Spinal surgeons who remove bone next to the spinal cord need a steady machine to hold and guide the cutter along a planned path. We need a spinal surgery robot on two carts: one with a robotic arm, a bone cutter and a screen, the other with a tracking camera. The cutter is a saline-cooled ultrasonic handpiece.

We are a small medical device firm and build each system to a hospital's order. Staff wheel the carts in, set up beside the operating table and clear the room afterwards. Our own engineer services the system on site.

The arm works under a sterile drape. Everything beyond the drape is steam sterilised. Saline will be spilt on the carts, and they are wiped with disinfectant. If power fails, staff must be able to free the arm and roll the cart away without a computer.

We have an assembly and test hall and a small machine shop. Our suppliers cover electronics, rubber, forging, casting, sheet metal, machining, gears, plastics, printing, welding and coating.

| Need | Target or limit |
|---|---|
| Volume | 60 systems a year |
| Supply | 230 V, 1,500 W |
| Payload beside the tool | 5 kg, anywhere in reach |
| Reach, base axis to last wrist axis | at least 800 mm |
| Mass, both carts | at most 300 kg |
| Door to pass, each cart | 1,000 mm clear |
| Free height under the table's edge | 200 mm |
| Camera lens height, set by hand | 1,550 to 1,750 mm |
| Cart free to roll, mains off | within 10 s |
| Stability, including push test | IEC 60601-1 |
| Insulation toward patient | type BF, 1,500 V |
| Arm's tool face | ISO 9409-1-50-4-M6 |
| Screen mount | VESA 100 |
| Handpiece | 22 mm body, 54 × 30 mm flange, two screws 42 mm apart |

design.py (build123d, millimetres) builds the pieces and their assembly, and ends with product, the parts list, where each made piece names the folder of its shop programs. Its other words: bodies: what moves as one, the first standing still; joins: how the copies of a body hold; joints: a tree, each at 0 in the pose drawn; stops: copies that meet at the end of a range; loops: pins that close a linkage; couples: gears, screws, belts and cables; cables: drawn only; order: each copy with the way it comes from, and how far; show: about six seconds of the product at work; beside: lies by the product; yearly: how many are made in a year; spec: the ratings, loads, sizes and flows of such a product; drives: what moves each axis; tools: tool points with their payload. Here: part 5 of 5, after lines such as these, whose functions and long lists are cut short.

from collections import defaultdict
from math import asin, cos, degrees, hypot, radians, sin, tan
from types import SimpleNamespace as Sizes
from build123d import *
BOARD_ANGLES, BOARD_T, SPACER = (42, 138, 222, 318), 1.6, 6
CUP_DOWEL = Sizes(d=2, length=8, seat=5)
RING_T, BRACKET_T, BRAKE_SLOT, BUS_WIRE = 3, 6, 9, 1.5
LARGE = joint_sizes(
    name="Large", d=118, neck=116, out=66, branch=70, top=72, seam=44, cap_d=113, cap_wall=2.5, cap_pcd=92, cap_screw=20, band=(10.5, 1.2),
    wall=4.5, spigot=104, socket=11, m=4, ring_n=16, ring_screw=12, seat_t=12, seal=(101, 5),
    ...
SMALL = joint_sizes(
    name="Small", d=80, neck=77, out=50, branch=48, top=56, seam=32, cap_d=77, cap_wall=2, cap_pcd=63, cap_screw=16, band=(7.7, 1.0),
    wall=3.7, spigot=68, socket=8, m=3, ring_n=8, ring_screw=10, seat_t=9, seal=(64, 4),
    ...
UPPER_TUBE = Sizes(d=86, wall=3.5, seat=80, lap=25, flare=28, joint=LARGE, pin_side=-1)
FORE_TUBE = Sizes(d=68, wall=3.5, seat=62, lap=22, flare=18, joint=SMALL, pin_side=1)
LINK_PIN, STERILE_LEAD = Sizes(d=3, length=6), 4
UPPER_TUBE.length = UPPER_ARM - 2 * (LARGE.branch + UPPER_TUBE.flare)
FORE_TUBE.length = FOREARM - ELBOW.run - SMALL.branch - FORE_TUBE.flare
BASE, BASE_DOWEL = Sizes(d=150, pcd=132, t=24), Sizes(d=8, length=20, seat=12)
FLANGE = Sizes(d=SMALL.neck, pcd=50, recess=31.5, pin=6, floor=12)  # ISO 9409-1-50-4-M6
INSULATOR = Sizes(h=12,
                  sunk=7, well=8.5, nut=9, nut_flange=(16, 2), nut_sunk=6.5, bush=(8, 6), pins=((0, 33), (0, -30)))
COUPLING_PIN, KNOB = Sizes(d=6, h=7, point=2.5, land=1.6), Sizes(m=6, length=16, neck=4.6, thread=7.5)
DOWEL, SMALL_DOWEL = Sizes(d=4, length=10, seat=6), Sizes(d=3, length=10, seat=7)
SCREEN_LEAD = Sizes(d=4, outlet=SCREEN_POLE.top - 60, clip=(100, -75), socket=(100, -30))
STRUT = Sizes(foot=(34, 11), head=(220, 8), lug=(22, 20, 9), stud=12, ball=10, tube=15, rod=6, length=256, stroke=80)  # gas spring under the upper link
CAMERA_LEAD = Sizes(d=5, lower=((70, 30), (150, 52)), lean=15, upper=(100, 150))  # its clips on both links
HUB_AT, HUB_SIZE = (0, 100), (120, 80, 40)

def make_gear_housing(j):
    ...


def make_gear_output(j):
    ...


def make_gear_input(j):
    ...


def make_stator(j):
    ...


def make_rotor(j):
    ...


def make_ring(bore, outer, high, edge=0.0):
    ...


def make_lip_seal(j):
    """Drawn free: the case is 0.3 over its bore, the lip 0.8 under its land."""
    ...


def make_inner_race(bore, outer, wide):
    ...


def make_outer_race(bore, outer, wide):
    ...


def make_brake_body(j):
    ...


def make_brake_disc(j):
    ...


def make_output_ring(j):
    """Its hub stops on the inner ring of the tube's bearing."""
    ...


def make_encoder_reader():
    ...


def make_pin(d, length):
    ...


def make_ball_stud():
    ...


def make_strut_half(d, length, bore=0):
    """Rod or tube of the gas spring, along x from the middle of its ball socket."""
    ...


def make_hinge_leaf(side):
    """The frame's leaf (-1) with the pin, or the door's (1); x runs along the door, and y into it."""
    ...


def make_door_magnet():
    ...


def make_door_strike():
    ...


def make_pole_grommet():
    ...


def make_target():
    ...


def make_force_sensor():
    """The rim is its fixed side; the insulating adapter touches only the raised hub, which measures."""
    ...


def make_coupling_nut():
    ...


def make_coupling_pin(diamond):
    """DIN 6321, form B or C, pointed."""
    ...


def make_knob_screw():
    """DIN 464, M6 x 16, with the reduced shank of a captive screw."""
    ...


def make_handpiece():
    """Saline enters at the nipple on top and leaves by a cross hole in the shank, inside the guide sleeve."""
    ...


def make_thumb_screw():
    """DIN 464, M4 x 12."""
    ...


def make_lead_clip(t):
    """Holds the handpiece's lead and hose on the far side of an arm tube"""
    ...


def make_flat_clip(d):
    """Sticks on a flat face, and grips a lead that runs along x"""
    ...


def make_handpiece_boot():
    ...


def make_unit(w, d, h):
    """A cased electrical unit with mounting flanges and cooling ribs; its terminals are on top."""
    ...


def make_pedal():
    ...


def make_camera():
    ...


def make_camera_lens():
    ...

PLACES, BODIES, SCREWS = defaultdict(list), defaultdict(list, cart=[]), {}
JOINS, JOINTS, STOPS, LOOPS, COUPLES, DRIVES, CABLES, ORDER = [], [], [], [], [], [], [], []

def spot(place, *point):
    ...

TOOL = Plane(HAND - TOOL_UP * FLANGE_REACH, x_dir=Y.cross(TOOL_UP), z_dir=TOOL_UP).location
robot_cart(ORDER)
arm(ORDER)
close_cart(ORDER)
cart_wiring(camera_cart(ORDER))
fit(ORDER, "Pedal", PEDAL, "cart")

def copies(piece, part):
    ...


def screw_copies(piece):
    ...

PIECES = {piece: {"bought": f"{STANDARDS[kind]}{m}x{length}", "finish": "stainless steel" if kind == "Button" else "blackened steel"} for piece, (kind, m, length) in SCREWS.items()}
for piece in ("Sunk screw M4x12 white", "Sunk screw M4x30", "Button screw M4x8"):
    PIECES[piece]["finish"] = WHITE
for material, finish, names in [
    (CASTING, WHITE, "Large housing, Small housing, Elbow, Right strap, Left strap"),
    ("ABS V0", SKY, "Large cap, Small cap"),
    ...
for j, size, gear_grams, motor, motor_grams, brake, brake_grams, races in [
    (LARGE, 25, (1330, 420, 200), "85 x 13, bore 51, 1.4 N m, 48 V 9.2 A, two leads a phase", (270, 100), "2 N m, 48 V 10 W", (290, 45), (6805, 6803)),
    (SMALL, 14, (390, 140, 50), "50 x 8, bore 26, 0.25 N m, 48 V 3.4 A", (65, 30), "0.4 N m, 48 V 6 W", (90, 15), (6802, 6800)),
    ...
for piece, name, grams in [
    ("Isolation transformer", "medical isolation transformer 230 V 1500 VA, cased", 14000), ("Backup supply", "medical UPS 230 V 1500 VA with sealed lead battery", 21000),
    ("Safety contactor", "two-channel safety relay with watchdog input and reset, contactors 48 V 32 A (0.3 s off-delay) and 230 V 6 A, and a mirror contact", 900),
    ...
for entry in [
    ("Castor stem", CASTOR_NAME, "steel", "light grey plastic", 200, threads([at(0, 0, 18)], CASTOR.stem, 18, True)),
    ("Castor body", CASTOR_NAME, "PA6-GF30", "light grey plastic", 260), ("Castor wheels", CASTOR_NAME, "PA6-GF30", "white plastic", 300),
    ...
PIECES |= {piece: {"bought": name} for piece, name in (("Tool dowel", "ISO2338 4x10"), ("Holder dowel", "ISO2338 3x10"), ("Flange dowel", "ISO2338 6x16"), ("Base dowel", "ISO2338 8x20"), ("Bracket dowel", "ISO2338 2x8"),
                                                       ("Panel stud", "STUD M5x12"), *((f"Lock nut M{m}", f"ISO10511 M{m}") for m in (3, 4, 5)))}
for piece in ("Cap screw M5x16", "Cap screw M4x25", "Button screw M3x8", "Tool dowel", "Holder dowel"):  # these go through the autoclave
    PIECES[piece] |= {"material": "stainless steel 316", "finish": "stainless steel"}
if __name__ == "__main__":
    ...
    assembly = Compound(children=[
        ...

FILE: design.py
        *copies("Large gear input", make_gear_input(LARGE)),  # Large gear input
        *copies("Large rotor", make_rotor(LARGE)),  # Large rotor
        *copies("Large motor bearing outer ring", make_outer_race(*LARGE.bearing)),  # Large motor bearing outer ring
        *copies("Large motor bearing inner ring", make_inner_race(*LARGE.bearing)),  # Large motor bearing inner ring
        *copies("Large stator", make_stator(LARGE)),  # Large stator
        *copies("Large lip seal", make_lip_seal(LARGE)),  # Large lip seal
        *copies("Large brake", make_brake_body(LARGE)),  # Large brake
        *copies("Large brake disc", make_brake_disc(LARGE)),  # Large brake disc
        *copies("Large motor encoder ring", make_ring(LARGE.ring_bore, LARGE.ring_d, RING_T)),  # Large motor encoder ring
        *copies("Encoder reader", make_encoder_reader()),  # Encoder reader
        *copies("Large tube bearing outer ring", make_outer_race(*LARGE.tube_bearing)),  # Large tube bearing outer ring
        *copies("Large tube bearing inner ring", make_inner_race(*LARGE.tube_bearing)),  # Large tube bearing inner ring
        *copies("Large output encoder ring", make_output_ring(LARGE)),  # Large output encoder ring
        *copies("Large spacer", make_ring(LARGE.small_m + 0.2, 2 * LARGE.small_m, SPACER)),  # Large spacer
        *copies("Small gear housing", make_gear_housing(SMALL)),  # Small gear housing
        *copies("Small gear output", make_gear_output(SMALL)),  # Small gear output
        *copies("Small gear input", make_gear_input(SMALL)),  # Small gear input
        *copies("Small rotor", make_rotor(SMALL)),  # Small rotor
        *copies("Small motor bearing outer ring", make_outer_race(*SMALL.bearing)),  # Small motor bearing outer ring
        *copies("Small motor bearing inner ring", make_inner_race(*SMALL.bearing)),  # Small motor bearing inner ring
        *copies("Small stator", make_stator(SMALL)),  # Small stator
        *copies("Small lip seal", make_lip_seal(SMALL)),  # Small lip seal
        *copies("Small brake", make_brake_body(SMALL)),  # Small brake
        *copies("Small brake disc", make_brake_disc(SMALL)),  # Small brake disc
        *copies("Small motor encoder ring", make_ring(SMALL.ring_bore, SMALL.ring_d, RING_T)),  # Small motor encoder ring
        *copies("Small tube bearing outer ring", make_outer_race(*SMALL.tube_bearing)),  # Small tube bearing outer ring
        *copies("Small tube bearing inner ring", make_inner_race(*SMALL.tube_bearing)),  # Small tube bearing inner ring
        *copies("Small output encoder ring", make_output_ring(SMALL)),  # Small output encoder ring
        *copies("Small spacer", make_ring(SMALL.small_m + 0.2, 2 * SMALL.small_m, SPACER)),  # Small spacer
        *copies("Base seal", make_ring(LARGE.mouth - 2.5, 122, 7.4, 0.8)),  # Base seal
        *copies("Base dowel", make_pin(BASE_DOWEL.d, BASE_DOWEL.length)),  # Base dowel
        *copies("Bracket dowel", make_pin(CUP_DOWEL.d, CUP_DOWEL.length)),  # Bracket dowel
        *copies("Flange dowel", make_pin(FLANGE.pin, 16)),  # Flange dowel
        *copies("Force sensor", make_force_sensor()),  # Force sensor
        *copies("Coupling nut", make_coupling_nut()),  # Coupling nut
        *copies("Coupling bush", make_ring(COUPLING_PIN.d, INSULATOR.bush[0] + 0.04, INSULATOR.bush[1], 0.3)),  # Coupling bush
        *copies("Round pin", make_coupling_pin(False)),  # Round pin
        *copies("Diamond pin", make_coupling_pin(True)),  # Diamond pin
        *copies("Knob screw", make_knob_screw()),  # Knob screw
        *copies("Handpiece", make_handpiece()),  # Handpiece
        *copies("Handpiece boot", make_handpiece_boot()),  # Handpiece boot
        *copies("Target", make_target()),  # Target
        *copies("Pole grommet", make_pole_grommet()),  # Pole grommet
        *copies("Camera hub", make_unit(*HUB_SIZE)),  # Camera hub
        *copies("Camera", make_camera()),  # Camera
        *copies("Camera lens", make_camera_lens()),  # Camera lens
        *copies("Pedal", make_pedal()),  # Pedal
        *copies("Tool dowel", make_pin(DOWEL.d, DOWEL.length)),  # Tool dowel
        *copies("Holder dowel", make_pin(SMALL_DOWEL.d, SMALL_DOWEL.length)),  # Holder dowel
        *copies("Thumb screw", make_thumb_screw()),  # Thumb screw
        *copies("Link pin", make_ring(LINK_PIN.d - 1.2, LINK_PIN.d, LINK_PIN.length, 0.2)),  # Link pin
        *copies("Upper arm clip", make_lead_clip(UPPER_TUBE)),  # Upper arm clip
        *copies("Forearm clip", make_lead_clip(FORE_TUBE)),  # Forearm clip
        *copies("Screen lead clip", make_flat_clip(SCREEN_LEAD.d)),  # Screen lead clip
        *copies("Camera lead clip", make_flat_clip(CAMERA_LEAD.d)),  # Camera lead clip
        *copies("Ball stud", make_ball_stud()),  # Ball stud
        *copies("Gas spring rod", make_strut_half(STRUT.rod, 140)),  # Gas spring rod
        *copies("Gas spring tube", make_strut_half(STRUT.tube, 153, STRUT.rod + 0.1)),  # Gas spring tube
        *copies("Hinge frame leaf", make_hinge_leaf(-1)),  # Hinge frame leaf
        *copies("Hinge door leaf", make_hinge_leaf(1)),  # Hinge door leaf
        *copies("Door magnet", make_door_magnet()),  # Door magnet
        *copies("Door strike", make_door_strike()),  # Door strike
        *screw_copies("Cap screw M5x10"),  # Cap screw M5x10
        *screw_copies("Cap screw M8x20"),  # Cap screw M8x20
        *screw_copies("Button screw M6x16"),  # Button screw M6x16
        *screw_copies("Cap screw M5x8"),  # Cap screw M5x8
        *screw_copies("Sunk screw M6x25"),  # Sunk screw M6x25
        *screw_copies("Button screw M6x12"),  # Button screw M6x12
        *screw_copies("Cap screw M6x30"),  # Cap screw M6x30
        *screw_copies("Button screw M5x16"),  # Button screw M5x16
        *screw_copies("Button screw M4x12"),  # Button screw M4x12
        *screw_copies("Button screw M4x16"),  # Button screw M4x16
        *screw_copies("Cap screw M8x30"),  # Cap screw M8x30
        *screw_copies("Button screw M4x8"),  # Button screw M4x8
        *screw_copies("Sunk screw M3x12"),  # Sunk screw M3x12
        *screw_copies("Button screw M4x35"),  # Button screw M4x35
        *screw_copies("Sunk screw M6x60"),  # Sunk screw M6x60
        *screw_copies("Cap screw M3x25"),  # Cap screw M3x25
        *screw_copies("Cap screw M4x20"),  # Cap screw M4x20
        *screw_copies("Cap screw M4x12"),  # Cap screw M4x12
        *screw_copies("Cap screw M3x20"),  # Cap screw M3x20
        *screw_copies("Cap screw M2x6"),  # Cap screw M2x6
        *screw_copies("Cap screw M3x30"),  # Cap screw M3x30
        *screw_copies("Cap screw M2.5x16"),  # Cap screw M2.5x16
        *screw_copies("Cap screw M3x16"),  # Cap screw M3x16
        *screw_copies("Cap screw M3x10"),  # Cap screw M3x10
        *screw_copies("Cap screw M2.5x25"),  # Cap screw M2.5x25
        *screw_copies("Sunk screw M4x12"),  # Sunk screw M4x12
        *screw_copies("Sunk screw M6x20"),  # Sunk screw M6x20
        *screw_copies("Sunk screw M3x10"),  # Sunk screw M3x10
        *screw_copies("Cap screw M6x20"),  # Cap screw M6x20
        *screw_copies("Cap screw M4x25"),  # Cap screw M4x25
        *screw_copies("Cap screw M5x16"),  # Cap screw M5x16
        *screw_copies("Button screw M3x8"),  # Button screw M3x8
        *screw_copies("Sunk screw M4x12 white"),  # Sunk screw M4x12 white
        *screw_copies("Sunk screw M4x30"),  # Sunk screw M4x30
        *screw_copies("Button screw M5x12"),  # Button screw M5x12
        *screw_copies("Sunk screw M4x16"),  # Sunk screw M4x16
        *screw_copies("Cap screw M4x16"),  # Cap screw M4x16
    ])

product = {
    "name": "Spinal surgery robot with camera cart",
    "yearly": 60,
    "pieces": PIECES,
    "bodies": BODIES,
    "joins": JOINS,
    "joints": JOINTS,
    "stops": STOPS,
    "loops": LOOPS,
    "couples": COUPLES,
    # At 80% gear efficiency the motors give 112 and 20 N m for good; "rated" is the reducers' figure for a full life at full speed. Stretched out with the tool and 5 kg more,
    # J2 takes 134 of its 150 N m and J4 12 of its 28, for a short time only; the brakes hold 200 and 40.
    "drives": DRIVES,
    "tools": [{"on": "Tool flange-1", "at": spot(TOOL, 0, 0, 0), "payload_kg": 5}],
    # 230 V, 6.5 A: inlet with 10 A fuse > isolation transformer > backup supply > main switch > fuse box > computer, 48 V supply and, through the safety contactor, the ultrasonic generator.
    # The main switch breaks both poles behind the backup supply, and its third pole shuts that supply down; a signal lead tells the computer of a mains failure.
    # Earth goes to its own stud in the frame; green wires from eight more studs bond the transformer (and by the three-core cords all that it feeds), the shelf, the arm's base, the deck and the four panels.
    # 48 V, 12 A, switched: supply > 15 A fuse > safety contactor > arm controller > arm plug and connector > three brown and three black wires (AWG 20, 5 A each), beside the violet RS-485 pair,
    # from board to board of J1 to J3 > 5 A fuse on J3's board > one pair to J4, J5, J6 and the force sensor. Power and signals have a plug each, narrow enough for the cable tubes.
    # The RS-485 pair is biased on every board, and ends in 120 ohms in the controller and, by its switch, on J6's board.
    # 48 V, never switched: supply > 4 A fuse > the controller's logic and jack drivers, and > 1 A fuse > the release battery's charger.
    # Each board's bridge drives its motor by the red, yellow and blue wires, one to each contact. J1 to J3 have two a phase (4.6 A each, 6.3 A peak), J4 to J6 one (3.4 A, 5 A peak).
    # Its two encoder inputs take the grey leads (3.3 V, 30 mA). The output's reader keeps its count of turns without power.
    # 48 V, 0.21 and 0.13 A, brakes: bus > 0.5 A fuse > high switch > orange wire > coil > black wire > low switch. Either switch closes the brake, and the processor reads the coil back
    # to test both at each start. The coil dies into a 75 V clamp, in about 10 ms.
    # 48 V, 0.21 A, hand release: release battery > the contactor's mirror contact, shut only while the drives are dead > release button > selector > one white core for each brake.
    # It frees one joint while the button is held and a second person bears the arm, with no processor in the way; J2 lifts the blade straight out.
    # The same core switches on the lower transistors of that board's bridge, which short the motor, so that a joint let go sinks slowly.
    # 48 V, 2.4 A, jacks: the controller's drivers > jack relay > jacks. While the jack button is held, the relay puts them on the release battery instead, and the cart is on its castors in 2 s.
    # 24 V, 1 A, from the controller: fan, ready lamp and saline pump. 24 V, 2 A, from the computer: screen, and camera by way of the floor cable and the hub.
    # 25 kHz, 100 W, floating: generator > handpiece connector in the right panel > the handpiece's own lead. Saline: bag on the theatre's drip stand > pump > hose > nipple.
    # The stop button's two channels (yellow, orange) trip the safety relay, and so does the loss of the controller's watchdog pulse in the yellow cable. The generator loses its supply at once;
    # told by that cable, the drives stop and hold the arm while the brakes close; 0.3 s later the contactor opens the 48 V (IEC 60204-1, category 1). Only the reset button closes it again.
    # The pedal has two poles: one lets the controller move the arm, the other lies in the generator's own enable circuit.
    "cables": CABLES,
    "order": ORDER,
    "beside": ["Pedal-1"],
    "show": [
        {"move": {"J1": 50, "J2": 22, "J3": 6, "J4": 28, "J5": 20, "J6": -70, "camera pan": -45, "boom lift": -15, "camera tilt": 15}, "seconds": 1.8},
        {"move": {"J1": -14, "J2": -8, "J3": 20, "J4": 30, "J5": -14, "J6": 10, "camera pan": 0, "boom lift": 0, "camera tilt": 0}, "seconds": 2},
        {"move": {"J1": 0, "J2": 0, "J3": 0, "J4": 0, "J5": 0, "J6": 0}, "seconds": 1.2},
        {"move": {"J2": -2, "J3": -4, "J4": -6}, "seconds": 0.8},
        {"move": {"J2": 0, "J3": 0, "J4": 0}, "seconds": 0.6},
    ],
    "spec": {"grams": 247000, "volts": 230, "watts": 1500, "mates": [["Tool flange-1", "PCD 50"], ["Screen plate-1", "VESA 100"]]},
}
